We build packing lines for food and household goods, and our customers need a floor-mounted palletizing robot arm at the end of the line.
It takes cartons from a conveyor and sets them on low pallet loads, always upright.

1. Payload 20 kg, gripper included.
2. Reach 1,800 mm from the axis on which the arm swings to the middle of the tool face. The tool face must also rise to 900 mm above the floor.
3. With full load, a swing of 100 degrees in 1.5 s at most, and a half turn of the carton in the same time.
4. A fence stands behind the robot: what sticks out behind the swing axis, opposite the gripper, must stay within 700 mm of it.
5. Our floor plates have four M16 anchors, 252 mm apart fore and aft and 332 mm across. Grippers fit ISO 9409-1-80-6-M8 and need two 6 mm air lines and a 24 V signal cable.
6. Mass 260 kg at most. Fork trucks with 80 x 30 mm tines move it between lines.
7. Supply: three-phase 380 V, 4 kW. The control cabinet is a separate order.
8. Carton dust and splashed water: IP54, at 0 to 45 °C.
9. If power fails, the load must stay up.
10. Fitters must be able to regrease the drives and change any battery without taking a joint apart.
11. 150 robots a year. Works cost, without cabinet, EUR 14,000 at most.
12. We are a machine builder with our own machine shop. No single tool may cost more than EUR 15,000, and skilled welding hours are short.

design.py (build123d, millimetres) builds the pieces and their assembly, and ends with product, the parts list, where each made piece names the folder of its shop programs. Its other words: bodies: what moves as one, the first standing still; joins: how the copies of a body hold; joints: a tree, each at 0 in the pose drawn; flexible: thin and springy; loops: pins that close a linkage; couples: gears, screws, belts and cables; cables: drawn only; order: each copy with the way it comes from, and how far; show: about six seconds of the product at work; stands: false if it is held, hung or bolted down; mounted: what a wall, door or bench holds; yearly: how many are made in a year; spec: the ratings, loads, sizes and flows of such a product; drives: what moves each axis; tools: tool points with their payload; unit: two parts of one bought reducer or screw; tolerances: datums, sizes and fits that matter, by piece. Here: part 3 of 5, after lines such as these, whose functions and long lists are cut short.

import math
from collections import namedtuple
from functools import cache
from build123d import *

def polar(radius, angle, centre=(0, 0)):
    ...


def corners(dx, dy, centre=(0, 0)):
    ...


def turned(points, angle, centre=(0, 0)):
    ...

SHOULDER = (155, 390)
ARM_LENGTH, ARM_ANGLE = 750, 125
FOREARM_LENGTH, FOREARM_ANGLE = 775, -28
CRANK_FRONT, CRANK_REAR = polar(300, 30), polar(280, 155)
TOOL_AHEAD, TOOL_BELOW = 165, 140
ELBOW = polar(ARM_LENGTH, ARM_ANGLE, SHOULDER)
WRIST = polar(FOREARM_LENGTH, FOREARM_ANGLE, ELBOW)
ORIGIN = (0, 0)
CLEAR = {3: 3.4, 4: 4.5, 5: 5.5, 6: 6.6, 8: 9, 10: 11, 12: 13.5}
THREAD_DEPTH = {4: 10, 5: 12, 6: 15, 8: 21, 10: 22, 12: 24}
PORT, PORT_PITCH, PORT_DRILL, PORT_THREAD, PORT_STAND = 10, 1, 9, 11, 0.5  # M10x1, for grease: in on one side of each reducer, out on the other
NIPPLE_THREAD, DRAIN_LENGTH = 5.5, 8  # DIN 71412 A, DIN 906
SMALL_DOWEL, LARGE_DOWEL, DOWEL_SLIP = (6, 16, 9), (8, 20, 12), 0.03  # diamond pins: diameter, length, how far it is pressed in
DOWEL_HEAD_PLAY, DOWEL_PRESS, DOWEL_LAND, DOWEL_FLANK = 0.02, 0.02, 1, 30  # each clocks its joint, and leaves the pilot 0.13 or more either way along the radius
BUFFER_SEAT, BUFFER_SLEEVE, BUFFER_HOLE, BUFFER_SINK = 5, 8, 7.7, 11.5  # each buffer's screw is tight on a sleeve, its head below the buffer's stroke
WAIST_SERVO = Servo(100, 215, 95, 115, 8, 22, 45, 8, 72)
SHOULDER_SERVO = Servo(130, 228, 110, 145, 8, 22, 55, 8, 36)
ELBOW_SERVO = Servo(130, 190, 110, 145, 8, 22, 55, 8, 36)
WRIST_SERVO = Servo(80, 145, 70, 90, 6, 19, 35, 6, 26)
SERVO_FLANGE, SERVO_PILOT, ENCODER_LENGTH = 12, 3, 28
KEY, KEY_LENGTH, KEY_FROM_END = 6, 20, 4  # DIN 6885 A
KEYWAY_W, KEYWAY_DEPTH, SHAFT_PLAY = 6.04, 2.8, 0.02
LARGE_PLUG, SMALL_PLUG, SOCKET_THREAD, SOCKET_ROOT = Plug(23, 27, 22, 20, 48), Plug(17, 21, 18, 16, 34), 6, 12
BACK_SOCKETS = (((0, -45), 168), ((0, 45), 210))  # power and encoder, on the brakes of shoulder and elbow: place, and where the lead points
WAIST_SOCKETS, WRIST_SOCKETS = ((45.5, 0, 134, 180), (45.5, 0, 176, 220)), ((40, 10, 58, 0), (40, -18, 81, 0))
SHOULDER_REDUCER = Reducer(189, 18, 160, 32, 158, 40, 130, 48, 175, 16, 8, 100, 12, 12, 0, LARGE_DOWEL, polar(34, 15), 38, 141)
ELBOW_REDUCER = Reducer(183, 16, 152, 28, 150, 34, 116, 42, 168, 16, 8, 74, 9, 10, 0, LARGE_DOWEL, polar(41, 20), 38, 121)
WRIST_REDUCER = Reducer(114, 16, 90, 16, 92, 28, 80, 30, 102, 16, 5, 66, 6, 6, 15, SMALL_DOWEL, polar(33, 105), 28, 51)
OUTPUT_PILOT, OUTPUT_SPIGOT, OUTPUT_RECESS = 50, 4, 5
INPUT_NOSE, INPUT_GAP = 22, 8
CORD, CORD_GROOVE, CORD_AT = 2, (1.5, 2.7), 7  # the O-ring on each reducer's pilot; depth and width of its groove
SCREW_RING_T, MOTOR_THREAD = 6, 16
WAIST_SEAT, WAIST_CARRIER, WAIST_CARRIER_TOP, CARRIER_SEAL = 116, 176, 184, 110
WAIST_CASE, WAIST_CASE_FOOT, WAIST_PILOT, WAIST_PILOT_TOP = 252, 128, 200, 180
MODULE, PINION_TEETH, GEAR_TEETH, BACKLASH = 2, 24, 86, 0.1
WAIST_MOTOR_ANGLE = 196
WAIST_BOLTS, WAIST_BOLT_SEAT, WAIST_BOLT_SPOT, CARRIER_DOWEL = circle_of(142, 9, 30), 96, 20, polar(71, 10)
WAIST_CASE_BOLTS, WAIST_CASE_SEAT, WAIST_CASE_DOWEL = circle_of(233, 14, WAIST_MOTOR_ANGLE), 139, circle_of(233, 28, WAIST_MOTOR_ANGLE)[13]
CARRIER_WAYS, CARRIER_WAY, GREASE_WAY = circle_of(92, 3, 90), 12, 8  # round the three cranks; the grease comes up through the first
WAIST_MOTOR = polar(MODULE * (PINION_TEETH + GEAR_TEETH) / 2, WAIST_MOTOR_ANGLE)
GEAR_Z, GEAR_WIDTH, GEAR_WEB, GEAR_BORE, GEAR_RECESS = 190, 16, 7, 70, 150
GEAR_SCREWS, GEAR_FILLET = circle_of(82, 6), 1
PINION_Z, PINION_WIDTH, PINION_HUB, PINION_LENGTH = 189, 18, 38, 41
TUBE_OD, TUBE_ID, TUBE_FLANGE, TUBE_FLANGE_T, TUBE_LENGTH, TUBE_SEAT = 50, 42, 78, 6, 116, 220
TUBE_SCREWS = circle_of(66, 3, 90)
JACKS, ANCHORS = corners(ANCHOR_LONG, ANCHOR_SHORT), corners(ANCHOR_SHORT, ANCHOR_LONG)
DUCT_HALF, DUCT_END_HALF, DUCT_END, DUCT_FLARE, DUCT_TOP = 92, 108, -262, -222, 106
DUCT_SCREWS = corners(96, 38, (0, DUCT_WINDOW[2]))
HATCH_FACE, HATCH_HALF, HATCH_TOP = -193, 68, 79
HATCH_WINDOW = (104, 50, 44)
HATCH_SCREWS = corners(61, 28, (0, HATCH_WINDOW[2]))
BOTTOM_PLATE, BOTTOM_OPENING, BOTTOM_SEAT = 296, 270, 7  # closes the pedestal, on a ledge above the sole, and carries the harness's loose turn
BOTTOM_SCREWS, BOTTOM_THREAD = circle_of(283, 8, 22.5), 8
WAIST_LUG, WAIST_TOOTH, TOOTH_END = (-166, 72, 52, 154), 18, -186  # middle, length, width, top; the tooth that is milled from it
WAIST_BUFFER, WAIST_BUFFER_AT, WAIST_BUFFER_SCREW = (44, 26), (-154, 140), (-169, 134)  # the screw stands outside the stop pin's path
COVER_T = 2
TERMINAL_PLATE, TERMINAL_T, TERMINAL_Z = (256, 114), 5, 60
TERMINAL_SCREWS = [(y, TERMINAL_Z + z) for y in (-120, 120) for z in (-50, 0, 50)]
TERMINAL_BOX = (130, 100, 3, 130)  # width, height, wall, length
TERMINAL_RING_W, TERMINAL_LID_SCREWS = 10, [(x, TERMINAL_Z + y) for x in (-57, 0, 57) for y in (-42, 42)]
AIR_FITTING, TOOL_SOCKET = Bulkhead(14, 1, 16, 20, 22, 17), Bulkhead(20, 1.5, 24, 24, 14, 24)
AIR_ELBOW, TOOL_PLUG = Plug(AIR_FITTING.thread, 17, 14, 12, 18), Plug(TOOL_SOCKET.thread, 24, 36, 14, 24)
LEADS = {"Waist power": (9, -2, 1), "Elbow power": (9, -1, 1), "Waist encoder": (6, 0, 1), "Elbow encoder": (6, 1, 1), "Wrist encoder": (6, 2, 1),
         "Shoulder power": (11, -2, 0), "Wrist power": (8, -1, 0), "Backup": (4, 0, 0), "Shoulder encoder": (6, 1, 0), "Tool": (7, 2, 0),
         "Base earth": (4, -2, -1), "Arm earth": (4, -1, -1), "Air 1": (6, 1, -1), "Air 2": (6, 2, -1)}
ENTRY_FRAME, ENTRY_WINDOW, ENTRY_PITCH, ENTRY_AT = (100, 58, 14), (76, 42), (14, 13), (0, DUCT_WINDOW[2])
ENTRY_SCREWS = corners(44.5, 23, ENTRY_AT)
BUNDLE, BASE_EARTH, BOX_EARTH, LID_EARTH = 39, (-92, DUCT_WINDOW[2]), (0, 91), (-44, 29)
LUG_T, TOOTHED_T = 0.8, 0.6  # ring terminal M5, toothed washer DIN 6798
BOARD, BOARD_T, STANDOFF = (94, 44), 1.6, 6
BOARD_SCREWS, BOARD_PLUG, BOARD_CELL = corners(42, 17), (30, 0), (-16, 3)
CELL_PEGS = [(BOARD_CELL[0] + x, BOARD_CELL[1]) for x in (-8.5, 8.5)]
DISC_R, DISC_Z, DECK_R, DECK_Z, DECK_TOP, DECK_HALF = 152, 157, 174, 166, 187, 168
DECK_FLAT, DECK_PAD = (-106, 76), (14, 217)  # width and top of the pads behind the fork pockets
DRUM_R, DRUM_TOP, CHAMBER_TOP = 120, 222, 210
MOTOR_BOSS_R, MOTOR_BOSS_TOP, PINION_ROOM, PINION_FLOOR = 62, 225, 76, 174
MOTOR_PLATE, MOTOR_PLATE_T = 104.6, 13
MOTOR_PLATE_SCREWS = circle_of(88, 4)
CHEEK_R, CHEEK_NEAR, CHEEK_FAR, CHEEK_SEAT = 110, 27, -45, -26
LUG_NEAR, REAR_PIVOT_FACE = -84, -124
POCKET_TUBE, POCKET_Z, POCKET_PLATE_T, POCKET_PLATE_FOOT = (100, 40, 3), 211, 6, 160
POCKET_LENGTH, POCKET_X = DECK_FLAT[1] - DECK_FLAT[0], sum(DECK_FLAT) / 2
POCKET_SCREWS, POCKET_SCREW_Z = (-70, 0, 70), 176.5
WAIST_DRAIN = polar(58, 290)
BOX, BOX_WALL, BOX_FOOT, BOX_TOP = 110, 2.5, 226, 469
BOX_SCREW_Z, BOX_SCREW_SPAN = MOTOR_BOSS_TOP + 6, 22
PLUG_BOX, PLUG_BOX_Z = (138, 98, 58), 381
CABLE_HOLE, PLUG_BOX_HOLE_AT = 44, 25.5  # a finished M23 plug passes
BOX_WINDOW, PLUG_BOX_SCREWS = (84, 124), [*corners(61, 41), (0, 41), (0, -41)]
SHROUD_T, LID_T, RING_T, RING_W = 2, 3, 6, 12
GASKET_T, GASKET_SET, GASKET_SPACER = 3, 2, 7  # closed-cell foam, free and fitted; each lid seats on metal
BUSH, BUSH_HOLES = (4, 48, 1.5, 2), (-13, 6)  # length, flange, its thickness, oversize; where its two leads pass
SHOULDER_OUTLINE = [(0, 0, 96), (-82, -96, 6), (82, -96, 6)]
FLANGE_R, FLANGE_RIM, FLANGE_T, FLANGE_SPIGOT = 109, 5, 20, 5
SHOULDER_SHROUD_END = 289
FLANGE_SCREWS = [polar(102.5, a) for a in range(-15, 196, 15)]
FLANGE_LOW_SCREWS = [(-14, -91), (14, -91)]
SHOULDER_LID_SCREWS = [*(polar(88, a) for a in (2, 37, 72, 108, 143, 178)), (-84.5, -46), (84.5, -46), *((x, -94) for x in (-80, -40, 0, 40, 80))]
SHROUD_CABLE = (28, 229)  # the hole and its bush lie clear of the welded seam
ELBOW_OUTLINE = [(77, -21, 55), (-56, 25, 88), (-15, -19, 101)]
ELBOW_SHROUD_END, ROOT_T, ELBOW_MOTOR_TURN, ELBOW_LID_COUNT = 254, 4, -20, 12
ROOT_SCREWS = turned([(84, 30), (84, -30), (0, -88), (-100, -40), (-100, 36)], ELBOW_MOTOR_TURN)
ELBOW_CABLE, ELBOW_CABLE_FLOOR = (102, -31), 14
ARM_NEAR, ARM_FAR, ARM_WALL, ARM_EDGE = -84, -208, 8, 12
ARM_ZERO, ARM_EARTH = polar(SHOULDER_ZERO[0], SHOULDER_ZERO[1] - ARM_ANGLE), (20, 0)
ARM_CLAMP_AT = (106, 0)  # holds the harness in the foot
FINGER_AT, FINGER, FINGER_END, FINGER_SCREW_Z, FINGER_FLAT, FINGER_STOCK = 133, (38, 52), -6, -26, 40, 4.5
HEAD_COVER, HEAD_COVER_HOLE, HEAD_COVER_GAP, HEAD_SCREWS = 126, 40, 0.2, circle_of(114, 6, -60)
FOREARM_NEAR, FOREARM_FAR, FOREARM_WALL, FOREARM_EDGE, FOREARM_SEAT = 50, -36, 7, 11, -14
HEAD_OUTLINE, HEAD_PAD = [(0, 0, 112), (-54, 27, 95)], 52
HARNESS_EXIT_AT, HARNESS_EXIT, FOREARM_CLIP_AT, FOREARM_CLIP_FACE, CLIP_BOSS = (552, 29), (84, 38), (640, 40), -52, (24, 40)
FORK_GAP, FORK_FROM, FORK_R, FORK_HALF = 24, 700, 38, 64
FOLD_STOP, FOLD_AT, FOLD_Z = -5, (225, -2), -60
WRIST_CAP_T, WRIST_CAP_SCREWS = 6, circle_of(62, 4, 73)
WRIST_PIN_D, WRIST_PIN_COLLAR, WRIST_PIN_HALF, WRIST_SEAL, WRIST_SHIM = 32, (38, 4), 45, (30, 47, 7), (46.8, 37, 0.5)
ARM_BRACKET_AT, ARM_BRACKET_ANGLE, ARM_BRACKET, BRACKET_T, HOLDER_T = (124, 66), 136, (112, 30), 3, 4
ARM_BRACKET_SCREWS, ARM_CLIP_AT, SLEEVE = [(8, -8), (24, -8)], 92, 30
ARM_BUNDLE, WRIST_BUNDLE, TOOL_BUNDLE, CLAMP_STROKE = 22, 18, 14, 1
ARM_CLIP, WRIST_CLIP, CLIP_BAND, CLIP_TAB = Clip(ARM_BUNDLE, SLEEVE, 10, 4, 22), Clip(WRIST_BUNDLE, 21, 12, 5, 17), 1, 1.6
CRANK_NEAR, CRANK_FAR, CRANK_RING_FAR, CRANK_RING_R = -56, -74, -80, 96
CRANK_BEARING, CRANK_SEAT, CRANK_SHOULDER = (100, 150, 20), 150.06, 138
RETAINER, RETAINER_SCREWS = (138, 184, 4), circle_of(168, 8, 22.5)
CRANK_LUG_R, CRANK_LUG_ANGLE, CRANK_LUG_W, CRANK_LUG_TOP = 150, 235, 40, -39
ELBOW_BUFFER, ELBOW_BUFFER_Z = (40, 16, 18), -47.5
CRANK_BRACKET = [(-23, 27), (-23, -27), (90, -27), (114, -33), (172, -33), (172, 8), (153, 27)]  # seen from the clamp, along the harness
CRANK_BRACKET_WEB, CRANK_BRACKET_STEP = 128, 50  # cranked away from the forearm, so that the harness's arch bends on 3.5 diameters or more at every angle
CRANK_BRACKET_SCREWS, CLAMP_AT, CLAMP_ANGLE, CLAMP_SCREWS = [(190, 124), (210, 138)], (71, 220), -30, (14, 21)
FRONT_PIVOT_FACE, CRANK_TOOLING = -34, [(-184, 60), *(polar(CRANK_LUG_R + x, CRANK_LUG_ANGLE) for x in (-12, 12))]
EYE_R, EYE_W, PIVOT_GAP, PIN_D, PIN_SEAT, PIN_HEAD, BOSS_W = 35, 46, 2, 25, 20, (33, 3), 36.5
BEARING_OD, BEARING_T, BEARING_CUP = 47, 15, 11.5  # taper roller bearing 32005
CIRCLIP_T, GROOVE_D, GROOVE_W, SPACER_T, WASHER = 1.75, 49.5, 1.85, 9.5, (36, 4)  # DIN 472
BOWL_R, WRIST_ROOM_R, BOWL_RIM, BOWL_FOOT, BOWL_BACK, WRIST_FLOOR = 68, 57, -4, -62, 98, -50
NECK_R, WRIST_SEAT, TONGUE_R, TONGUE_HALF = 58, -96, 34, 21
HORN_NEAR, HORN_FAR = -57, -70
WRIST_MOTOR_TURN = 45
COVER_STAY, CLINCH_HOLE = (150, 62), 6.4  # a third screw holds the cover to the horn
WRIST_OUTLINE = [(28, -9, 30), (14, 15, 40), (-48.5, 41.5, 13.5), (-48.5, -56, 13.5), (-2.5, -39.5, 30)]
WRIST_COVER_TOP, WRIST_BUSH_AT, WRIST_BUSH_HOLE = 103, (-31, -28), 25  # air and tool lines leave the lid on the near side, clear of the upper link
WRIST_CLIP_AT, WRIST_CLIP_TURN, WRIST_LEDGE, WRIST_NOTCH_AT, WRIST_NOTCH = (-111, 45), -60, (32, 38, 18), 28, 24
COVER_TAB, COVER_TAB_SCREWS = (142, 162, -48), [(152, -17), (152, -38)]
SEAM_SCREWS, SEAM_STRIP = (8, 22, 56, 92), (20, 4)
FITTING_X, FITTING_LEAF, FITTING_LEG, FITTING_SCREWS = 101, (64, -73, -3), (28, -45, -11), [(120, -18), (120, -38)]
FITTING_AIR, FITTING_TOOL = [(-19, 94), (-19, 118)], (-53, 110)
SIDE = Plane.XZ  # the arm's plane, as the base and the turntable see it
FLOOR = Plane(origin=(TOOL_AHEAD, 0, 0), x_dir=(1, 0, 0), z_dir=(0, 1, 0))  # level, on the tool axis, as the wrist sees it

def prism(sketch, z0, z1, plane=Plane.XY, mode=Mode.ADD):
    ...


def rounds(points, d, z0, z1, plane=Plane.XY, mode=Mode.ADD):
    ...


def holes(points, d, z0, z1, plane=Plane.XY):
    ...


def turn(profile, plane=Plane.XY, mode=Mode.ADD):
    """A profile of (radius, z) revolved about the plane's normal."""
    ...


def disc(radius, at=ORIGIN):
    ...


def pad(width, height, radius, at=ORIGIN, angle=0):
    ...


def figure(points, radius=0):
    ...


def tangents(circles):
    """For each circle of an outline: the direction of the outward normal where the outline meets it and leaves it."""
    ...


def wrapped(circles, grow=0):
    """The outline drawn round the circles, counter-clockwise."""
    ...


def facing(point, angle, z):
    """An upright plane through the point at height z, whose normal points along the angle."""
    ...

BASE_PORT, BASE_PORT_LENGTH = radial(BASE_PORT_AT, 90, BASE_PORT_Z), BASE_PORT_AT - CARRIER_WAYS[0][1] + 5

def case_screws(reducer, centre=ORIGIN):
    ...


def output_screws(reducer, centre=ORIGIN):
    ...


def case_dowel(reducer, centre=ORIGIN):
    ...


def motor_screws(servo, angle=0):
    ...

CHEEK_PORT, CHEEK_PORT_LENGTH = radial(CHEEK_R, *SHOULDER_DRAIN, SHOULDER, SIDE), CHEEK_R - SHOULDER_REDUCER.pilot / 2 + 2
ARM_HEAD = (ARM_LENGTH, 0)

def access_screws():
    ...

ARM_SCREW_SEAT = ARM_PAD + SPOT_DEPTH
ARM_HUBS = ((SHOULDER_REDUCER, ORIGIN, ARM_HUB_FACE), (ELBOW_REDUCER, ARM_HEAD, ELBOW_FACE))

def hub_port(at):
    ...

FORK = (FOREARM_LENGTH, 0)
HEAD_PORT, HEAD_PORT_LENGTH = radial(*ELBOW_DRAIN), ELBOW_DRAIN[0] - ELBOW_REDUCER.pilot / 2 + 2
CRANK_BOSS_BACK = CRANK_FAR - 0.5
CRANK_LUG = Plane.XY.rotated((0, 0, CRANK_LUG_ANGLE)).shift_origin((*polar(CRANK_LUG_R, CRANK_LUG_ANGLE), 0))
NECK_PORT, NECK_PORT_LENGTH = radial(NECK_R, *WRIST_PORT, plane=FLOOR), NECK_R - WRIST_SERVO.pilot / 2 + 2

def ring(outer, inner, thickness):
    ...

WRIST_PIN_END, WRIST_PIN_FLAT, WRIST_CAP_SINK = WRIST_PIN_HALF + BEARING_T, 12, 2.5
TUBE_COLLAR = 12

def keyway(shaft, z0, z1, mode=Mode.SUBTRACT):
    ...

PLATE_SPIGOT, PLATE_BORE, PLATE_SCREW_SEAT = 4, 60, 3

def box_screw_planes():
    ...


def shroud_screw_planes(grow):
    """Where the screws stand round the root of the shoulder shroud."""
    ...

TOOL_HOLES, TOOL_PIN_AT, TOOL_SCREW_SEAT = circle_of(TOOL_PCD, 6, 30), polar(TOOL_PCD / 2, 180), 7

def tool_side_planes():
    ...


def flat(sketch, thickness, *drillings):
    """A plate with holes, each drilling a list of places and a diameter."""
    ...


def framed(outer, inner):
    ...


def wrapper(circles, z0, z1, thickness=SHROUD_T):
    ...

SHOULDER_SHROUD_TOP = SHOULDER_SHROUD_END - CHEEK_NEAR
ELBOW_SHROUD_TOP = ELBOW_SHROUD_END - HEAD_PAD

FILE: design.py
def make_shoulder_shroud():
    with BuildPart() as shroud:
        wrapper(SHOULDER_OUTLINE, FLANGE_RIM, SHOULDER_SHROUD_TOP)
        for plane in shroud_screw_planes(0):
            holes([ORIGIN], CLEAR[4], -5, 1, plane)
        holes([SHROUD_CABLE], CABLE_HOLE, 80, 120, SIDE)
    return shroud.part


def lid_ring(circles, screws, grow, thickness, hole):
    inner = [(x, y, max(r - SHROUD_T - RING_W, 2)) if r > 20 else (x - math.copysign(RING_W, x), y + RING_W, r - SHROUD_T) for x, y, r in circles]
    return flat(framed(wrapped(circles, grow), wrapped(inner)), thickness, (screws, hole))


def make_shoulder_lid_ring():
    return lid_ring(SHOULDER_OUTLINE, SHOULDER_LID_SCREWS, -SHROUD_T - 0.1, RING_T, 4)


def make_shoulder_lid_gasket():
    return lid_ring(SHOULDER_OUTLINE, SHOULDER_LID_SCREWS, -SHROUD_T - 0.3, GASKET_T, CLEAR[4])


def make_shoulder_lid():
    return flat(wrapped(SHOULDER_OUTLINE), LID_T, (SHOULDER_LID_SCREWS, CLEAR[4]))


def elbow_lid_screws():
    line = wrapped(ELBOW_OUTLINE, -SHROUD_T - RING_W / 2).wire()
    return [tuple(line @ ((k + 0.3) / ELBOW_LID_COUNT))[:2] for k in range(ELBOW_LID_COUNT)]


def make_elbow_shroud():
    with BuildPart() as shroud:
        wrapper(ELBOW_OUTLINE, ROOT_T, ELBOW_SHROUD_TOP)
    return shroud.part


def make_elbow_root_plate():
    opening = pad(ELBOW_SERVO.frame + 4, ELBOW_SERVO.frame + 4, 22, angle=ELBOW_MOTOR_TURN)
    with BuildPart() as plate:
        add(flat(framed(wrapped(ELBOW_OUTLINE, 3), opening), ROOT_T, (ROOT_SCREWS, CLEAR[5]), ([ELBOW_CABLE], CABLE_HOLE)))
    return plate.part


def make_elbow_lid_ring():
    return lid_ring(ELBOW_OUTLINE, elbow_lid_screws(), -SHROUD_T - 0.1, RING_T, 4)


def make_elbow_lid_gasket():
    return lid_ring(ELBOW_OUTLINE, elbow_lid_screws(), -SHROUD_T - 0.3, GASKET_T, CLEAR[4])


def make_elbow_lid():
    return flat(wrapped(ELBOW_OUTLINE), LID_T, (elbow_lid_screws(), CLEAR[4]))


WRIST_COVER_T = 1.5


def seam_plane():
    """The middle of the slanted flat of the wrist cover, where its two ends meet."""
    angle = tangents(WRIST_OUTLINE)[0][0]
    a, b = (polar(r, angle, (x, y)) for x, y, r in (WRIST_OUTLINE[-1], WRIST_OUTLINE[0]))
    return facing(((a[0] + b[0]) / 2, (a[1] + b[1]) / 2), angle, 0)


WRIST_BACK = WRIST_OUTLINE[2][0] - WRIST_OUTLINE[2][2]
CLIP_HEIGHT = WRIST_CLIP.loop / 2 + CLIP_BAND
NOTCH_MIDDLE = (WRIST_NOTCH_AT, BOWL_RIM + CLIP_HEIGHT)


def arch(width, height, at=ORIGIN):
    """Round at the top, about its place, and square at its foot, that height below."""
    with BuildSketch() as sketch:
        with Locations(at):
            Circle(width / 2)
            Rectangle(2 * width, width, align=(Align.CENTER, Align.MIN), mode=Mode.INTERSECT)
            Rectangle(width, height, align=(Align.CENTER, Align.MAX))
    return sketch.sketch


def make_wrist_cover():
    """Drawn on the tool axis, z up."""
    left, right, foot = COVER_TAB
    with BuildPart() as cover:
        wrapper(WRIST_OUTLINE, BOWL_RIM, WRIST_COVER_TOP, WRIST_COVER_T)
        prism(figure([(x - TOOL_AHEAD, z) for x, z in ((left, foot), (right, foot), (right, BOWL_RIM), (left, BOWL_RIM))]), BOWL_R, BOWL_R + WRIST_COVER_T, SIDE)
        holes([(x - TOOL_AHEAD, z) for x, z in COVER_TAB_SCREWS], CLEAR[5], BOWL_R, BOWL_R + 3, SIDE)
        holes([(COVER_STAY[0] - TOOL_AHEAD, COVER_STAY[1])], CLINCH_HOLE, HORN_NEAR, HORN_NEAR + 5, SIDE)
        holes([(0, z) for z in SEAM_SCREWS], CLEAR[4], -3, 1, seam_plane())
        prism(arch(WRIST_NOTCH, CLIP_HEIGHT, NOTCH_MIDDLE), WRIST_BACK - 1, WRIST_BACK + 3, Plane.YZ, Mode.SUBTRACT)
    return cover.part


def make_seam_strip():
    outline = figure(corners(SEAM_STRIP[0] / 2, (WRIST_COVER_TOP - 4) / 2, (0, WRIST_COVER_TOP / 2 - 1)), 1)
    return flat(outline, SEAM_STRIP[1], ([(0, z) for z in SEAM_SCREWS], 4))


def make_wrist_lid():
    return flat(wrapped(WRIST_OUTLINE), LID_T, ([WRIST_BUSH_AT], WRIST_BUSH_HOLE))


def make_fitting_plate():
    """Bent up from the side of the wrist, z = 0."""
    (height, low, high), (length, leg_low, leg_high), t = FITTING_LEAF, FITTING_LEG, BRACKET_T
    with BuildPart() as plate:
        with Locations((FITTING_X + 2 * t, leg_low, 0)):
            Box(length - 2 * t, leg_high - leg_low, t, align=Align.MIN)
        with BuildSketch(SIDE.offset(-leg_low)):
            with Locations((FITTING_X + 2 * t, 2 * t)):
                Circle(2 * t)
                Circle(t, mode=Mode.SUBTRACT)
                Rectangle(2 * t, 2 * t, align=Align.MAX, mode=Mode.INTERSECT)
        extrude(amount=leg_low - leg_high)
        leaf = [(leg_low, 2 * t), (leg_high, 2 * t), (leg_high, 3 * t + 1), (high, 3 * t + 1), (high, height), (low, height), (low, 3 * t + 1), (leg_low, 3 * t + 1)]
        prism(figure(leaf), FITTING_X, FITTING_X + t, Plane.YZ)
        holes(FITTING_SCREWS, CLEAR[5], 0, t)
        holes([(y, z - BOWL_R) for y, z in FITTING_AIR], AIR_FITTING.thread + 0.5, FITTING_X, FITTING_X + t, Plane.YZ)
        holes([(FITTING_TOOL[0], FITTING_TOOL[1] - BOWL_R)], TOOL_SOCKET.thread + 0.5, FITTING_X, FITTING_X + t, Plane.YZ)
    return plate.part


ARM_CLIP_SCREW = (ARM_CLIP_AT, -ARM_BRACKET[1] / 2 + 5)


def make_forearm_bracket():
    return flat(pad(*ARM_BRACKET, 4, (ARM_BRACKET[0] / 2, 0)), HOLDER_T, (ARM_BRACKET_SCREWS, CLEAR[5]), ([ARM_CLIP_SCREW], 4))


def crank_bracket_screws():
    return turned([(x - CLAMP_AT[0], y - CLAMP_AT[1]) for x, y in CRANK_BRACKET_SCREWS], -CLAMP_ANGLE)

def make_crank_bracket():
    """Bent twice: the clamp sits under z = 0, and the foot lies on the bell crank."""
    t, web, step = HOLDER_T, CRANK_BRACKET_WEB, CRANK_BRACKET_STEP
    start, end = min(CRANK_BRACKET)[0], max(CRANK_BRACKET)[0]
    with BuildPart() as bracket:
        with BuildSketch(SIDE) as side:
            Polygon((start, 0), (web + t, 0), (web + t, step), (end, step), (end, step + t), (web, step + t), (web, t), (start, t), align=None)
            for bend, radius in ((((web + t, 0), (web, step + t)), 2 * t), (((web, t), (web + t, step)), t)):
                fillet([v for v in side.vertices() if (round(v.X), round(v.Y)) in bend], radius)
        extrude(amount=end, both=True)
        prism(figure(CRANK_BRACKET, 3), 0, step + t, mode=Mode.INTERSECT)
        holes(corners(*CLAMP_SCREWS), CLEAR[4], 0, t)
        holes(crank_bracket_screws(), CLEAR[5], step, step + t)
    return bracket.part


def make_battery_board():
    """Keeps the turns of the four encoders while the cabinet is off"""
    return flat(pad(*BOARD, 2), BOARD_T, (BOARD_SCREWS + CELL_PEGS, 3.2))


# ---- bought units

def servo_stack(servo):
    """Where the stator housing, the brake and the encoder end."""
    return servo.length - ENCODER_LENGTH - servo.brake, servo.length - ENCODER_LENGTH, servo.length


def servo_sockets(servo):
    """The sockets for power and encoder: the plane on which each plug stands, its lead along x, and the plug."""
    plugs = (SMALL_PLUG if servo is WRIST_SERVO else LARGE_PLUG, SMALL_PLUG)
    if servo in (SHOULDER_SERVO, ELBOW_SERVO):
        planes = [Plane(origin=(*at, servo_stack(servo)[1]), x_dir=(*polar(1, aim), 0), z_dir=(0, 0, 1)) for at, aim in BACK_SOCKETS]
    else:
        planes = [Plane(origin=(-out, y, z), x_dir=(0, *polar(1, 90 - aim)), z_dir=(-1, 0, 0)) for out, y, z, aim in (WAIST_SOCKETS if servo is WAIST_SERVO else WRIST_SOCKETS)]
    return list(zip(planes, plugs))


def add_sockets(servo):
    for plane, plug in servo_sockets(servo):
        rounds([ORIGIN], plug.thread, -SOCKET_ROOT, SOCKET_THREAD, plane)


@cache
def make_plug(plug):
    """Its nut on z = 0, its lead toward +x."""
    half = plug.barrel / 2 + 1
    with BuildPart() as part:
        turn([(plug.thread / 2, 0), (plug.nut / 2, 0), (plug.nut / 2, plug.height - half), (half, plug.height - half), (half, plug.height + half - 1), (half - 1, plug.height + half), (0, plug.height + half), (0, SOCKET_THREAD), (plug.thread / 2, SOCKET_THREAD)])
        rounds([(0, plug.height)], plug.barrel, 0, plug.length, Plane.YZ)
    return part.part


@cache
def make_servo_motor(servo):
    """Flange on z = 0, shaft toward -z. Housing and stator, with a groove at each corner for the key of its screw."""
    end, screws = servo_stack(servo)[0], motor_screws(servo)
    with BuildPart() as motor:
        with BuildSketch():
            Rectangle(servo.frame, servo.frame)
            Circle(servo.pcd / 2 + servo.screw + 1.5, mode=Mode.INTERSECT)
        extrude(amount=end)
        for angle in range(45, 360, 90):
            prism(pad(60, 2 * servo.screw + 1, servo.screw + 0.5, polar(servo.pcd / 2 + 29.5 - servo.screw, angle), angle), SERVO_FLANGE, end, mode=Mode.SUBTRACT)
        rounds([ORIGIN], servo.pilot, -SERVO_PILOT, 0)
        holes(screws, CLEAR[servo.screw], 0, SERVO_FLANGE)
        holes([ORIGIN], servo.shaft + 3.1, -SERVO_PILOT, end)
        holes([ORIGIN], 0.6 * servo.frame + 1, 2 * SERVO_FLANGE, end - SERVO_FLANGE)
        if servo is WRIST_SERVO:
            add_sockets(servo)
    return motor.part


@cache
def make_servo_rotor(servo):
    end, brake, _ = servo_stack(servo)
    tip = -servo.shaft_length
    with BuildPart() as rotor:
        turn([(0, tip), (servo.shaft / 2 - 0.5, tip), (servo.shaft / 2, tip + 0.5), (servo.shaft / 2, -INPUT_GAP), (servo.shaft / 2 + 1.5, -INPUT_GAP), (servo.shaft / 2 + 1.5, 2 * SERVO_FLANGE + 0.1),
              (0.3 * servo.frame, 2 * SERVO_FLANGE + 0.1), (0.3 * servo.frame, end - SERVO_FLANGE - 0.1), (servo.shaft / 2 + 1.5, end - SERVO_FLANGE - 0.1), (servo.shaft / 2 + 1.5, brake - 1), (0, brake - 1)])
        add(key_place(servo) * make_key(), mode=Mode.SUBTRACT)
        holes([ORIGIN], servo.end_screw, tip, tip + 19)
    return rotor.part


def key_place(servo):
    return Pos(servo.shaft / 2 - 3.5, 0, KEY_FROM_END + KEY_LENGTH / 2 - servo.shaft_length) * Rot(0, 90, 0)


@cache
def make_key():
    return flat(pad(KEY_LENGTH, KEY, KEY / 2), KEY)


@cache
def make_servo_brake(servo):
    end, brake, top = servo_stack(servo)
    with BuildPart() as part:
        rounds([ORIGIN], 0.9 * servo.frame, end, brake)
        holes([ORIGIN], servo.shaft + 3.1, end, brake)
        if servo is not WRIST_SERVO:
            add_sockets(servo)
    return part.part


@cache
def make_servo_encoder(servo):
    _, brake, top = servo_stack(servo)
    with BuildPart() as part:
        rounds([ORIGIN], 0.36 * servo.frame + 4, brake, top)
        fillet(part.edges().sort_by(Axis.Z)[-1], 3)
    return part.part


RUN = 0.05


def cord_groove(pilot, z):
    inner, half = pilot / 2 - CORD_GROOVE[0], CORD_GROOVE[1] / 2
    turn([(inner, z - half), (pilot, z - half), (pilot, z + half), (inner, z + half)], mode=Mode.SUBTRACT)


def dowel_hole(at, dowel, z, way):
    d, length, pressed = dowel
    holes([at], d + DOWEL_SLIP, z, z + way * (length - pressed + 1))


@cache
def make_dowel(d, length, pressed):
    """A diamond pin: the shank, on z = 0, goes in first; the head bears only on its two lands, on y."""
    land, head, shank = DOWEL_LAND / 2, (d - DOWEL_HEAD_PLAY) / 2, (d + DOWEL_PRESS) / 2
    flank = math.tan(math.radians(DOWEL_FLANK))
    tip = math.sqrt(head ** 2 - land ** 2) + land / flank
    with BuildPart() as pin:
        turn([(0, pressed), (head, pressed), (head, length - 1), (head - 0.3, length), (0, length)])
        prism(figure([(tip * flank, 0), (0, tip), (-tip * flank, 0), (0, -tip)]), pressed, length, mode=Mode.INTERSECT)
        turn([(0, 0), (shank - 0.3, 0), (shank, 1), (shank, pressed), (0, pressed)])
    return pin.part


@cache
def make_o_ring(bore, cord):
    with BuildPart() as o_ring:
        Torus((bore + cord) / 2, cord / 2)
    return o_ring.part


@cache
def make_reducer_case(unit):
    """The flange's seat on z = 0, the motor toward +z."""
    inner = unit.output / 2 + RUN
    with BuildPart() as case:
        turn([(inner, unit.pilot_length), (unit.pilot / 2 - 1, unit.pilot_length), (unit.pilot / 2, unit.pilot_length - 1), (unit.pilot / 2, 0), (unit.od / 2, 0), (unit.od / 2, -unit.flange), (unit.body / 2, -unit.flange),
              (unit.body / 2, -unit.body_length), (inner, -unit.body_length), (inner, -12 - RUN), (inner + 3, -12 - RUN), (inner + 3, RUN), (inner, RUN)])
        cord_groove(unit.pilot, CORD_AT)
        holes(case_screws(unit), CLEAR[unit.screw], -unit.flange, 0)
        dowel_hole(case_dowel(unit), SMALL_DOWEL, 0, -1)
    return case.part


def input_span(unit):
    """Where the motor's flange and the tip of its shaft lie."""
    servo, flange = {SHOULDER_REDUCER: (SHOULDER_SERVO, CHEEK_NEAR + FLANGE_T - CHEEK_SEAT), ELBOW_REDUCER: (ELBOW_SERVO, HEAD_PAD - FOREARM_SEAT), WRIST_REDUCER: (WRIST_SERVO, WRIST_FLOOR - WRIST_SEAT)}[unit]
    return servo, flange, flange - servo.shaft_length


def output_thread(unit):
    return round(1.8 * unit.out_screw)


@cache
def make_reducer_output(unit):
    """The carrier, with its cranks, discs and main bearings."""
    r, tip, face = unit.output / 2, input_span(unit)[2], -unit.length
    with BuildPart() as carrier:
        turn([(0, face + OUTPUT_RECESS), (OUTPUT_PILOT / 2, face + OUTPUT_RECESS), (OUTPUT_PILOT / 2, face), (r, face), (r, -12), (r + 3, -12), (r + 3, 0), (r, 0), (r, unit.pilot_length), (0, unit.pilot_length)])
        holes([ORIGIN], unit.sleeve + 1, tip - 5, unit.pilot_length)
        holes([ORIGIN], INPUT_NOSE + 1, tip - 22, tip)
        holes(output_screws(unit), unit.out_screw, face, face + output_thread(unit) + 2)
        dowel_hole(unit.dowel_at, unit.dowel, face, 1)
        holes([ORIGIN], PORT_DRILL, face, tip)
        holes([ORIGIN], PORT, face, face + OUTPUT_RECESS + PORT_THREAD)
    return carrier.part


INPUT_SCREW_SEAT = 12


@cache
def make_reducer_input(unit):
    """The input gear, keyed and screwed to the motor's shaft; drawn from the motor's flange."""
    servo = input_span(unit)[0]
    tip = -servo.shaft_length
    with BuildPart() as gear:
        rounds([ORIGIN], unit.sleeve, tip - 4, -INPUT_GAP)
        rounds([ORIGIN], INPUT_NOSE, tip - 20, tip)
        holes([ORIGIN], servo.shaft + SHAFT_PLAY, tip - 0.5, 0)
        keyway(servo.shaft, tip, 0)
        holes([ORIGIN], CLEAR[servo.end_screw], tip - 20, tip)
        holes([ORIGIN], 1.75 * servo.end_screw, tip - 20, tip - INPUT_SCREW_SEAT)
    return gear.part


def make_waist_reducer_case():
    inner = WAIST_CARRIER / 2 + RUN
    with BuildPart() as case:
        turn([(inner, WAIST_CASE_FOOT), (WAIST_CASE / 2, WAIST_CASE_FOOT), (WAIST_CASE / 2, DISC_Z), (WAIST_PILOT / 2, DISC_Z), (WAIST_PILOT / 2, WAIST_PILOT_TOP - 1), (WAIST_PILOT / 2 - 1, WAIST_PILOT_TOP), (inner, WAIST_PILOT_TOP),
              (inner, 160 + RUN), (inner + 5, 160 + RUN), (inner + 5, 140 - RUN), (inner, 140 - RUN)])
        cord_groove(WAIST_PILOT, DISC_Z + CORD_AT)
        holes(WAIST_CASE_BOLTS, CLEAR[10], WAIST_CASE_FOOT, DISC_Z)
        holes(WAIST_CASE_BOLTS, 17, WAIST_CASE_FOOT, WAIST_CASE_SEAT)
        dowel_hole(WAIST_CASE_DOWEL, SMALL_DOWEL, DISC_Z, -1)
    return case.part


def make_waist_reducer_carrier():
    r, bore = WAIST_CARRIER / 2, GEAR_BORE / 2 + RUN
    with BuildPart() as carrier:
        turn([(28, WAIST_SEAT), (r - 1, WAIST_SEAT), (r, WAIST_SEAT + 1), (r, 140), (r + 5, 140), (r + 5, 160), (r, 160), (r, WAIST_CARRIER_TOP), (48, WAIST_CARRIER_TOP), (48, 177), (bore, 177),
              (bore, 152 + RUN), (bore + 4, 152 + RUN), (bore + 4, 140 - RUN), (28, 140 - RUN)])
        holes(WAIST_BOLTS, 12, WAIST_SEAT, WAIST_SEAT + THREAD_DEPTH[12])
        holes(CARRIER_WAYS, CARRIER_WAY, WAIST_SEAT, WAIST_CARRIER_TOP)
        dowel_hole(CARRIER_DOWEL, LARGE_DOWEL, WAIST_SEAT, 1)
    return carrier.part


def make_waist_reducer_input():
    r = GEAR_BORE / 2
    with BuildPart() as sleeve:
        turn([(28, 140), (r + 4, 140), (r + 4, 152), (r, 152), (r, 178), (47, 178), (47, GEAR_Z), (r, GEAR_Z), (r, GEAR_Z + 5), (r - 0.5, GEAR_Z + 5.5), (28, GEAR_Z + 5.5)])
        holes(GEAR_SCREWS, 6, 178, GEAR_Z)
    return sleeve.part


def make_bearing_cup():
    with BuildPart() as cup:
        turn([(18.75, 0), (BEARING_OD / 2 - 0.4, 0), (BEARING_OD / 2, 0.4), (BEARING_OD / 2, BEARING_CUP), (22.05, BEARING_CUP)])
    return cup.part


def make_bearing_cone():
    """The inner ring with its rollers."""
    with BuildPart() as cone:
        turn([(PIN_D / 2, 0), (15.5, 0), (15.5, 2), (19.28, 2), (22.15, 12), (18.5, 13), (18.5, BEARING_T), (PIN_D / 2 + 0.4, BEARING_T), (PIN_D / 2, BEARING_T - 0.4)])
    return cone.part


def make_circlip():
    with BuildPart() as clip:
        add(ring(GROOVE_D, 40.5, CIRCLIP_T))
        with Locations((22, 0, 0)):
            Box(10, 6, 6, mode=Mode.SUBTRACT)
    return clip.part


def make_crank_bearing_ring(outer):
    bore, od, width = CRANK_BEARING
    middle, gap = (bore + od) / 4, RUN * (1 if outer else -1)
    race = [(middle + gap, width), (middle + gap, width / 2 + 5), (middle + gap + 5, width / 2), (middle + gap, width / 2 - 5), (middle + gap, 0)]
    with BuildPart() as part:
        turn([*race, ((od if outer else bore) / 2, 0), ((od if outer else bore) / 2, width)])
    return part.part


def make_shaft_seal(shaft, od, width):
    with BuildPart() as seal:
        turn([(shaft / 2 + 1, 0), (od / 2, 0), (od / 2, width), (od / 2 - 2, width), (od / 2 - 2, 2), (shaft / 2 + 3, 2), (shaft / 2 + 3, width - 1), (shaft / 2, width - 2)])
    return seal.part


@cache
def make_screw(standard, d, length):
    head, high, key = {4: (7, 4, 3), 5: (8.5, 5, 4), 6: (10, 6, 5), 8: (13, 8, 6), 10: (16, 10, 8), 12: (18, 12, 10), 3: (5.5, 3, 2.5)}[d]
    if standard == "ISO7380":
        head, high, key = 1.9 * d if d != 6 else 10.5, 0.55 * d, {4: 2.5, 5: 3, 6: 4}[d]
    top = {"ISO4762": [(head / 2, 0), (head / 2, 0.9 * high), (head / 2 - 0.1 * high, high)], "ISO7380": [(head / 2, 0), (head / 2, 0.15 * high), (0.43 * head, 0.5 * high), (0.3 * head, 0.87 * high), (0.2 * head, high)], "ISO4026": []}[standard]
    high *= bool(top)
    with BuildPart() as screw:
        turn([(0, -length), (d / 2 - 0.1 * d, -length), (d / 2, 0.1 * d - length), (d / 2, 0), *top, (0, high)])
        with BuildSketch(Plane.XY.offset(high)):
            RegularPolygon((key if top else d / 2) / 2, 6, major_radius=False)
        extrude(amount=-0.55 * (high or d), mode=Mode.SUBTRACT)
    return screw.part


@cache
def make_nut(d, across, height):
    with BuildPart() as nut:
        with BuildSketch():
            RegularPolygon(across / 2, 6, major_radius=False)
            Circle(d / 2, mode=Mode.SUBTRACT)
        extrude(amount=height)
    return nut.part


JACK_LENGTH, JACK_TOP, LOCK_NUT_T = 45, 46, 4


@cache
def make_bulkhead(unit, plug=0):
    """A socket or air fitting: its body on z = 0, its thread through the plate toward -z; plug: the length of its capped plug."""
    with BuildPart() as body:
        with BuildSketch():
            RegularPolygon(unit.body / 2, 6, major_radius=False)
        extrude(amount=5)
        rounds([ORIGIN], unit.body - 2, 5, unit.body_length)
        rounds([ORIGIN], unit.thread, -unit.shank, 0)
        holes([ORIGIN], 0.6 * unit.thread, -unit.shank, unit.body_length)
        if plug:
            rounds([ORIGIN], 0.65 * unit.body, unit.body_length, unit.body_length + plug)
    return body.part


def make_grease_nipple():
    with BuildPart() as nipple:
        turn([(0, -NIPPLE_THREAD), (PORT / 2 - 0.6, -NIPPLE_THREAD), (PORT / 2, 0.6 - NIPPLE_THREAD), (PORT / 2, 0), (3, 0), (3, 3), (2.45, 4.4), (2.45, 5.8), (3.25, 6.8), (3.25, 7.9), (1.6, 10.5), (0, 10.5)])
        with BuildSketch():
            RegularPolygon(5.5, 6, major_radius=False, rotation=30)
        extrude(amount=3)
        holes([ORIGIN], 2, 10, 11)
        with Locations((0, 0, 9.6)):
            Sphere(0.9)  # the ball that closes it
        holes([ORIGIN], 2.5, -NIPPLE_THREAD, 3)
    return nipple.part


def make_drain_plug():
    r = PORT / 2
    with BuildPart() as plug:
        turn([(0, -DRAIN_LENGTH), (r - 0.6, -DRAIN_LENGTH), (r, 0.6 - DRAIN_LENGTH), (r, -0.6), (r - 0.6, 0), (0, 0)])
        with BuildSketch():
            RegularPolygon(2.5, 6, major_radius=False)
        extrude(amount=-4, mode=Mode.SUBTRACT)
    return plug.part


def clip_middle(clip):
    return (clip.reach, clip.loop / 2 + CLIP_BAND)


def make_band_clip(clip):
    """A P-clip for the harness, which runs along x."""
    with BuildPart() as band:
        with BuildSketch(Plane.YZ):
            with Locations(clip_middle(clip)):
                Circle(clip.loop / 2 + CLIP_BAND)
            with Locations((-clip.width / 2, 0)):
                Rectangle(clip.reach + clip.width / 2, CLIP_TAB, align=Align.MIN)
            with Locations(clip_middle(clip)):
                Circle(clip.loop / 2, mode=Mode.SUBTRACT)
        extrude(amount=clip.width / 2, both=True)
        holes([ORIGIN], CLEAR[clip.screw], 0, 2)
    return band.part


def make_clip_lining(clip):
    with BuildPart() as lining:
        prism(framed(*(disc(d / 2, clip_middle(clip)) for d in (clip.loop, clip.bundle))), -clip.width / 2 - 1, clip.width / 2 + 1, Plane.YZ)
    return lining.part


CLAMP_LENGTH = 2 * CLAMP_SCREWS[0] + 12


def make_clamp_insert():
    """Stands proud of its block, so that the screws squeeze it on to the harness."""
    middle, half = (0, SLEEVE / 2), CLAMP_LENGTH / 2
    with BuildPart() as insert:
        prism(arch(SLEEVE, SLEEVE / 2 + CLAMP_STROKE, middle), -half, half, Plane.YZ)
        for way in (1, -1):
            prism(arch(SLEEVE + 5, SLEEVE / 2, middle), way * half, way * (half + 2), Plane.YZ)
        holes([middle], ARM_BUNDLE, -half - 2, half + 2, Plane.YZ)
    return insert.part


def make_harness_clamp():
    with BuildPart() as clamp:
        prism(pad(CLAMP_LENGTH, 2 * CLAMP_SCREWS[1] + 10, 3), 0, SLEEVE + 6)
        prism(pad(2 * SLEEVE, SLEEVE, SLEEVE / 2, ORIGIN, 90), -30, 30, Plane.YZ, Mode.SUBTRACT)
        holes(corners(*CLAMP_SCREWS), 4, 0, 12)
    return clamp.part


def make_cable_bush(name):
    """Seals round the two leads of that motor."""
    length, flange, thickness, oversize = BUSH
    r = (CABLE_HOLE + oversize) / 2
    with BuildPart() as bush:
        turn([(0, -length), (r - oversize, -length), (r, 1 - length), (r, 0), (flange / 2, 0), (flange / 2, thickness), (0, thickness)])
        for x, lead in zip(BUSH_HOLES, ("power", "encoder")):
            holes([(x, 0)], LEADS[f"{name} {lead}"][0], -length, thickness)
    return bush.part


def make_sealing_bush(hole, lead, length):
    r, bore = hole / 2, lead / 2
    with BuildPart() as bush:
        turn([(bore, -length), (r - 0.3, -length), (r + 0.6, 2 - length), (r + 0.6, 0), (r + 2, 0), (r + 2, 1.5), (bore, 1.5)])
    return bush.part


def make_wrist_grommet():
    """Slit, and slides into the cover's notch"""
    with BuildPart() as grommet:
        prism(arch(WRIST_NOTCH + 0.6, CLIP_HEIGHT), 0, WRIST_COVER_T)
        for z in (-2, WRIST_COVER_T):
            prism(arch(WRIST_NOTCH + 5, CLIP_HEIGHT), z, z + 2)
        holes([ORIGIN], WRIST_BUNDLE, -2, WRIST_COVER_T + 2)
    return grommet.part


def make_collar_clamp():
    """Sits on the collar of the cable tube and grips the harness above it"""
    r = TUBE_OD / 2
    with BuildPart() as clamp:
        turn([(r, -TUBE_COLLAR + 1), (r + 3, -TUBE_COLLAR + 1), (r + 3, 10), (BUNDLE / 2, 10), (BUNDLE / 2, 0), (r, 0)])
    return clamp.part


def entry_hole(lead):
    _, column, row = LEADS[lead]
    return (ENTRY_AT[0] + column * ENTRY_PITCH[0], ENTRY_AT[1] + row * ENTRY_PITCH[1])


def make_entry_frame():
    """Seals the terminal box from the pedestal, and takes the harness's twist off the sockets"""
    return flat(pad(*ENTRY_FRAME[:2], 5, ENTRY_AT), ENTRY_FRAME[2], (ENTRY_SCREWS, CLEAR[5]), *(([entry_hole(lead)], d) for lead, (d, _, _) in LEADS.items()))


def make_ring_terminal():
    with BuildPart() as terminal:
        rounds([ORIGIN], 9.5, 0, LUG_T)
        prism(figure(corners(3.55, 1.7, (3.55, 0))), 0, LUG_T)
        holes([ORIGIN], 5.3, 0, LUG_T)
        prism(framed(disc(2, (0, 2)), disc(2 - LUG_T, (0, 2))), 6.5, 11.3, Plane.YZ)
    return terminal.part


def make_clinch_nut():
    with BuildPart() as nut:
        turn([(2.5, -0.9), (CLINCH_HOLE / 2, -0.9), (CLINCH_HOLE / 2, 0), (4.35, 0), (4.35, 2), (2.5, 2)])
    return nut.part


def make_grommet():
    r = HEAD_COVER_HOLE / 2
    with BuildPart() as grommet:
        turn([(16, -2), (r + 3, -2), (r + 3, 0), (r, 0), (r, COVER_T), (r + 3, COVER_T), (r + 3, COVER_T + 2), (16, COVER_T + 2)])
    return grommet.part


# ---- where everything stands

def arm_frame(at, angle=0):
    return Plane(origin=(at[0], 0, at[1]), x_dir=(polar(1, angle)[0], 0, polar(1, angle)[1]), z_dir=(0, -1, 0)).location


def on_radius(point, z=0):
    """The place at a point, with its x along the radius."""
    return Pos(*point, z) * Rot(0, 0, math.degrees(math.atan2(point[1], point[0])))


def lift(z):
    return Pos(0, 0, z)


FLIP, WORLD = Rot(180, 0, 0), Location()
CHEEK, ARM, FOREARM = arm_frame(SHOULDER), arm_frame(SHOULDER, ARM_ANGLE), arm_frame(ELBOW, FOREARM_ANGLE)
CRANK, HAND = arm_frame(ELBOW), arm_frame(WRIST)
TOOL_AXIS = HAND * FLOOR.location
HEAD = ARM * Pos(*ARM_HEAD)
TIP = FOREARM * Pos(*FORK)
REAR = Plane(origin=(DUCT_END, 0, 0), x_dir=(0, -1, 0), z_dir=(-1, 0, 0)).location
REAR_END = REAR * lift(2 * TERMINAL_T + TERMINAL_BOX[3])
HATCH = SIDE.offset(GASKET_SET - HATCH_FACE).location
BOTTOM_PLACE = lift(BOTTOM_SEAT - GASKET_SET) * FLIP
BOARD_PLACE = HATCH * Pos(0, HATCH_WINDOW[2], -STANDOFF) * FLIP
POCKET_PLATES = [Pos(POCKET_X, 0, 0) * Rot(0, 0, a) * SIDE.offset(DECK_HALF).location for a in (0, 180)]
POCKET_ENDS = [Plane.YZ.offset(DECK_FLAT[1]).location * Pos(side * (DECK_HALF + POCKET_PLATE_T + POCKET_TUBE[0] / 2), POCKET_Z) for side in (-1, 1)]
MOTOR_PLATE_PLACE = Pos(*WAIST_MOTOR, MOTOR_BOSS_TOP)
PLUG_BOX_PLACE = Plane(origin=(WAIST_MOTOR[0] - BOX / 2, WAIST_MOTOR[1], PLUG_BOX_Z), x_dir=(0, 0, 1), z_dir=(-1, 0, 0)).location
GEAR_PLACE = Rot(0, 0, WAIST_MOTOR_ANGLE)
PINION_TURN = Rot(0, 0, WAIST_MOTOR_ANGLE + 180 + 180 / PINION_TEETH)
FLANGE_PLACE, ROOT_PLACE = CHEEK * lift(CHEEK_NEAR), FOREARM * lift(HEAD_PAD)
TOOL_PLACE = TOOL_AXIS * lift(WRIST_SEAT - WRIST_REDUCER.length)
FITTING_FACE = HAND * Plane.YZ.offset(FITTING_X).location
BRACKET_PLACE = ROOT_PLACE * Pos(*ARM_BRACKET_AT) * Rot(0, 0, ARM_BRACKET_ANGLE)
CRANK_BRACKET_PLACE = CRANK * Pos(*CLAMP_AT, CRANK_FAR - HOLDER_T - CRANK_BRACKET_STEP) * Rot(0, 0, CLAMP_ANGLE)
CLAMP_PLACE = CRANK_BRACKET_PLACE * FLIP
ARM_CLAMP_PLACE = ARM * Pos(*ARM_CLAMP_AT, ARM_FAR + ARM_WALL)
ARM_CLIP_PLACE = BRACKET_PLACE * Pos(*ARM_CLIP_SCREW, HOLDER_T)
WRIST_CLIPS = [FOREARM * Pos(*FOREARM_CLIP_AT, FOREARM_CLIP_FACE) * FLIP, TOOL_AXIS * Pos(*WRIST_CLIP_AT, BOWL_RIM) * Rot(0, 0, WRIST_CLIP_TURN)]
NOTCH_PLACE = TOOL_AXIS * Plane.YZ.offset(WRIST_BACK).location * Pos(*NOTCH_MIDDLE)
WRIST_BUSH_PLACE = TOOL_AXIS * Pos(*WRIST_BUSH_AT, WRIST_COVER_TOP + LID_T)
FORK_SIDES = [TIP, TIP * Rot(0, 0, 146) * FLIP]
PIVOTS = [CRANK * Pos(*CRANK_FRONT, FRONT_PIVOT_FACE), HAND * Pos(*CRANK_FRONT, FRONT_PIVOT_FACE), CHEEK * Pos(*CRANK_REAR, REAR_PIVOT_FACE) * FLIP, CRANK * Pos(*CRANK_REAR, REAR_PIVOT_FACE) * FLIP]
PIVOT_BACKS = [FRONT_PIVOT_FACE - CRANK_BOSS_BACK, BOSS_W, LUG_NEAR - REAR_PIVOT_FACE, CRANK_NEAR - REAR_PIVOT_FACE]
LINK_MIDDLE = lift(PIVOT_GAP + EYE_W / 2)
BEARINGS = [pivot * place for pivot in PIVOTS for place in (lift(SPACER_T + BEARING_T) * FLIP, lift(SPACER_T + BEARING_T + CIRCLIP_T))] + [side * lift(WRIST_PIN_END) * FLIP for side in FORK_SIDES]
BUFFERS = [place * Rot(a, 0, 0) * lift(width / 2) for place, width in ((ARM * Pos(FINGER_AT, 0, FINGER_SCREW_Z), FINGER[1]), (CRANK * CRANK_LUG.location * lift(ELBOW_BUFFER_Z), CRANK_LUG_W),
                                                                       (Pos(WAIST_BUFFER_SCREW[0], 0, WAIST_BUFFER_SCREW[1]), WAIST_TOOTH)) for a in (90, 270)]
BUFFERS.append(FOREARM * Pos(*FOLD_AT, FOLD_Z) * Rot(90, 0, 0))
EARTH_POINTS = [REAR * Pos(*BASE_EARTH), ARM * Pos(*ARM_EARTH, ARM_SCREW_SEAT) * Rot(0, 0, 90) * FLIP, REAR * Pos(*BOX_EARTH, 2 * TERMINAL_T), REAR_END * Pos(*LID_EARTH) * FLIP]
ENTRY_PLACE = REAR * lift(TERMINAL_T - ENTRY_FRAME[2])

# Each drive: its motor, the motor's flange, and the turn of its rotor.
MOTORS = {"Waist": (WAIST_SERVO, MOTOR_PLATE_PLACE * lift(MOTOR_PLATE_T), PINION_TURN), "Shoulder": (SHOULDER_SERVO, FLANGE_PLACE * lift(FLANGE_T) * Rot(0, 0, 90), WORLD),
          "Elbow": (ELBOW_SERVO, ROOT_PLACE * Rot(0, 0, ELBOW_MOTOR_TURN + 180), WORLD), "Wrist": (WRIST_SERVO, TOOL_AXIS * lift(WRIST_FLOOR) * Rot(0, 0, WRIST_MOTOR_TURN), WORLD)}
# Each reducer: its sizes, the seat of its case, and the seat of its output.
REDUCERS = {"Shoulder": (SHOULDER_REDUCER, CHEEK * lift(CHEEK_SEAT), ARM * lift(CHEEK_SEAT)), "Elbow": (ELBOW_REDUCER, FOREARM * lift(FOREARM_SEAT), HEAD * lift(FOREARM_SEAT)),
            "Wrist": (WRIST_REDUCER, TOOL_AXIS * lift(WRIST_SEAT), TOOL_AXIS * lift(WRIST_SEAT))}


def at(frame, points, z=0, flip=False):
    return [frame * Pos(x, y, z) * (FLIP if flip else WORLD) for x, y in points]


def input_screw(name):
    servo, place, _ = MOTORS[name]
    return place * lift(-servo.shaft_length - INPUT_SCREW_SEAT) * FLIP


NIPPLES = [place * lift(PORT_STAND) for place in (BASE_PORT.location, ARM * hub_port(ORIGIN).location, ARM * hub_port(ARM_HEAD).location, HAND * NECK_PORT.location)]
DRAINS = [place * lift(-PORT_STAND) for place in (Pos(*WAIST_DRAIN, DRUM_TOP), CHEEK_PORT.location, FOREARM * HEAD_PORT.location, TOOL_PLACE * lift(OUTPUT_RECESS) * FLIP)]
# Each dowel: the piece that it is pressed into, and its place on the joint's face.
LARGE_DOWELS = [("Base", on_radius(CARRIER_DOWEL, WAIST_SEAT) * FLIP), *(("Lower arm", ARM * Pos(*centre, face) * on_radius(unit.dowel_at) * FLIP) for unit, centre, face in ARM_HUBS)]
SMALL_DOWELS = [("Turntable", on_radius(WAIST_CASE_DOWEL, DISC_Z)), *((piece, place * on_radius(case_dowel(unit))) for piece, (unit, place, _) in zip(("Turntable", "Forearm", "Wrist housing"), REDUCERS.values())),
                ("Tool flange", TOOL_PLACE * on_radius(WRIST_REDUCER.dowel_at) * FLIP)]
MOTOR_PLUGS = {name: [(place * plane.location, plug) for plane, plug in servo_sockets(servo)] for name, (servo, place, _) in MOTORS.items()}
FITTING_PLUGS = [(FITTING_FACE * Pos(*where, BRACKET_T - unit.shank + SOCKET_THREAD) * FLIP, plug) for where, unit, plug in (*((p, AIR_FITTING, AIR_ELBOW) for p in FITTING_AIR), (FITTING_TOOL, TOOL_SOCKET, TOOL_PLUG))]
PILOTS = {"Waist": (WAIST_PILOT, lift(DISC_Z)), **{name: (unit.pilot, place) for name, (unit, place, _) in REDUCERS.items()}}
CAP_SCREW, BUTTON, SET_SCREW = "ISO4762", "ISO7380", "ISO4026"
SCREWS = {
    "Levelling screw": (SET_SCREW, 12, JACK_LENGTH, at(WORLD, JACKS, JACK_TOP)),
    "Waist carrier screw, thread lock": (CAP_SCREW, 12, 40, at(WORLD, WAIST_BOLTS, WAIST_BOLT_SEAT, True)),
    "Waist case screw": (CAP_SCREW, 10, 35, at(WORLD, WAIST_CASE_BOLTS, WAIST_CASE_SEAT, True)),  # the one under the pinion is set in sealant
    "Centre gear screw, thread lock": (CAP_SCREW, 6, 16, at(GEAR_PLACE, GEAR_SCREWS, GEAR_Z + GEAR_WEB)),
    "Cable tube screw, thread lock": (CAP_SCREW, 5, 16, at(WORLD, TUBE_SCREWS, TUBE_SEAT + TUBE_FLANGE_T)),

    "Motor plate screw, thread lock": (CAP_SCREW, 6, 16, at(MOTOR_PLATE_PLACE, MOTOR_PLATE_SCREWS[1:], PLATE_SCREW_SEAT)),
    "Waist motor screw": (CAP_SCREW, 8, 20, at(MOTORS["Waist"][1], motor_screws(WAIST_SERVO), SERVO_FLANGE)),
    "Arm motor screw": (CAP_SCREW, 8, 25, [p for name in ("Shoulder", "Elbow") for p in at(MOTORS[name][1], motor_screws(ELBOW_SERVO), SERVO_FLANGE)]),
    "Wrist motor screw": (CAP_SCREW, 6, 25, at(MOTORS["Wrist"][1], motor_screws(WRIST_SERVO), SERVO_FLANGE)),
    "Shaft screw, thread lock": (CAP_SCREW, 8, 25, [*at(WORLD, [WAIST_MOTOR], PINION_Z - WASHER[1], True), input_screw("Shoulder"), input_screw("Elbow")]),
    "Wrist shaft screw, thread lock": (CAP_SCREW, 6, 25, [input_screw("Wrist")]),
    "Reducer case screw": (CAP_SCREW, 8, 35, [p for unit, place, _ in (REDUCERS["Shoulder"], REDUCERS["Elbow"]) for p in at(place, case_screws(unit), -unit.flange, True)]),
    "Wrist case screw": (CAP_SCREW, 5, 25, at(REDUCERS["Wrist"][1], case_screws(WRIST_REDUCER), -WRIST_REDUCER.flange, True)),
    "Shoulder output screw": (CAP_SCREW, 12, 55, at(ARM, output_screws(SHOULDER_REDUCER), ARM_SCREW_SEAT - SCREW_RING_T, True)),
    "Elbow output screw": (CAP_SCREW, 10, 70, at(HEAD, output_screws(ELBOW_REDUCER), ARM_SCREW_SEAT - SCREW_RING_T, True)),
    "Tool flange screw, thread lock": (CAP_SCREW, 6, 16, at(TOOL_PLACE, output_screws(WRIST_REDUCER), -TOOL_SCREW_SEAT, True)),
    "Earthing screw": (BUTTON, 4, 8, [TOOL_PLACE * plane.location for plane in tool_side_planes()]),  # in the flange's rim
    "Motor flange screw": (CAP_SCREW, 5, 16, at(FLANGE_PLACE, FLANGE_SCREWS + FLANGE_LOW_SCREWS, FLANGE_RIM)),
    "Shroud screw, thread lock": (BUTTON, 4, 10, [FLANGE_PLACE * plane.location for plane in shroud_screw_planes(0)]),
    "Box screw, thread lock": (BUTTON, 4, 10, [Pos(*WAIST_MOTOR) * plane.location * Pos(0, BOX_SCREW_Z, (BOX - MOTOR_PLATE) / 2) for plane in box_screw_planes()]),
    "Shoulder lid screw, thread lock": (BUTTON, 4, 10, at(CHEEK, SHOULDER_LID_SCREWS, SHOULDER_SHROUD_END + LID_T)),
    "Elbow lid screw, thread lock": (BUTTON, 4, 10, at(FOREARM, elbow_lid_screws(), ELBOW_SHROUD_END + LID_T)),
    "Root plate screw": (CAP_SCREW, 5, 12, at(ROOT_PLACE, ROOT_SCREWS, ROOT_T)),
    "Access plate screw, thread lock": (BUTTON, 4, 10, at(ARM, access_screws(), ARM_NEAR + COVER_T)),
    "Head cover screw, thread lock": (BUTTON, 4, 10, at(HEAD, HEAD_SCREWS, ARM_FAR - COVER_T, True)),
    "Side plate screw": (BUTTON, 4, 10, at(HATCH, HATCH_SCREWS, COVER_T)),
    "Bottom plate screw, thread lock": (BUTTON, 4, 10, at(BOTTOM_PLACE, BOTTOM_SCREWS, COVER_T)),
    "Board screw": (CAP_SCREW, 3, 6, at(BOARD_PLACE, BOARD_SCREWS, BOARD_T)),
    "Duct screw": (CAP_SCREW, 6, 16, at(REAR, DUCT_SCREWS, TERMINAL_T)),
    "Terminal screw": (CAP_SCREW, 5, 10, at(REAR, TERMINAL_SCREWS, 2 * TERMINAL_T)),
    "Pocket screw": (CAP_SCREW, 10, 25, [p for place in POCKET_PLATES for p in at(place, [(x, POCKET_SCREW_Z) for x in POCKET_SCREWS], POCKET_PLATE_T)]),
    "Buffer screw": (BUTTON, 6, 16, [place * lift(BUFFER_SEAT) for place in BUFFERS[:4] + BUFFERS[6:]]),
    "Waist buffer screw": (BUTTON, 6, 12, [place * lift(BUFFER_SEAT) for place in BUFFERS[4:6]]),
    "Retainer screw, thread lock": (BUTTON, 5, 12, at(CRANK, RETAINER_SCREWS, CRANK_NEAR + RETAINER[2])),
    "Pivot screw, thread lock": (CAP_SCREW, 8, 20, [pivot * lift(-PIN_SEAT - WASHER[1]) * FLIP for pivot in PIVOTS]),
    "Wrist cap screw": (BUTTON, 4, 12, [p for side in FORK_SIDES for p in at(side, WRIST_CAP_SCREWS, FORK_HALF + WRIST_CAP_T - WRIST_CAP_SINK)]),
    "Wrist pin screw, thread lock": (SET_SCREW, 6, 16, [HAND * SIDE.offset(WRIST_PIN_D / 2 - 1 + 16).location]),
    "Wrist cover screw": (BUTTON, 5, 12, at(HAND, COVER_TAB_SCREWS, BOWL_R + WRIST_COVER_T)),
    "Seam screw, thread lock": (BUTTON, 4, 6, at(TOOL_AXIS * seam_plane().location, [(0, z) for z in SEAM_SCREWS])),
    "Fitting plate screw": (BUTTON, 5, 12, at(HAND, FITTING_SCREWS, BOWL_R + BRACKET_T)),
    "Bracket screw": (BUTTON, 5, 12, at(BRACKET_PLACE, ARM_BRACKET_SCREWS, HOLDER_T) + at(CRANK, CRANK_BRACKET_SCREWS, CRANK_FAR - HOLDER_T, True)),
    "Clip screw, thread lock": (BUTTON, 4, 6, [ARM_CLIP_PLACE * lift(CLIP_TAB)]),
    "Wrist clip screw, thread lock": (BUTTON, 5, 12, [place * lift(CLIP_TAB) for place in WRIST_CLIPS]),
    "Clamp screw": (BUTTON, 4, 12, at(CRANK_BRACKET_PLACE, corners(*CLAMP_SCREWS), HOLDER_T)),
    "Arm clamp screw": (BUTTON, 4, 16, at(ARM_CLAMP_PLACE, corners(*CLAMP_SCREWS), -ARM_WALL, True)),
    "Plug box screw, thread lock": (BUTTON, 4, 10, at(PLUG_BOX_PLACE, PLUG_BOX_SCREWS, PLUG_BOX[2] + COVER_T)),
    "Cover stay screw": (BUTTON, 5, 16, at(HAND, [COVER_STAY], HORN_FAR, True)),
    "Entry frame screw, thread lock": (CAP_SCREW, 5, 20, at(ENTRY_PLACE, ENTRY_SCREWS, 0, True)),
    "Connector plate screw, thread lock": (BUTTON, 4, 10, at(REAR_END, TERMINAL_LID_SCREWS, BRACKET_T)),
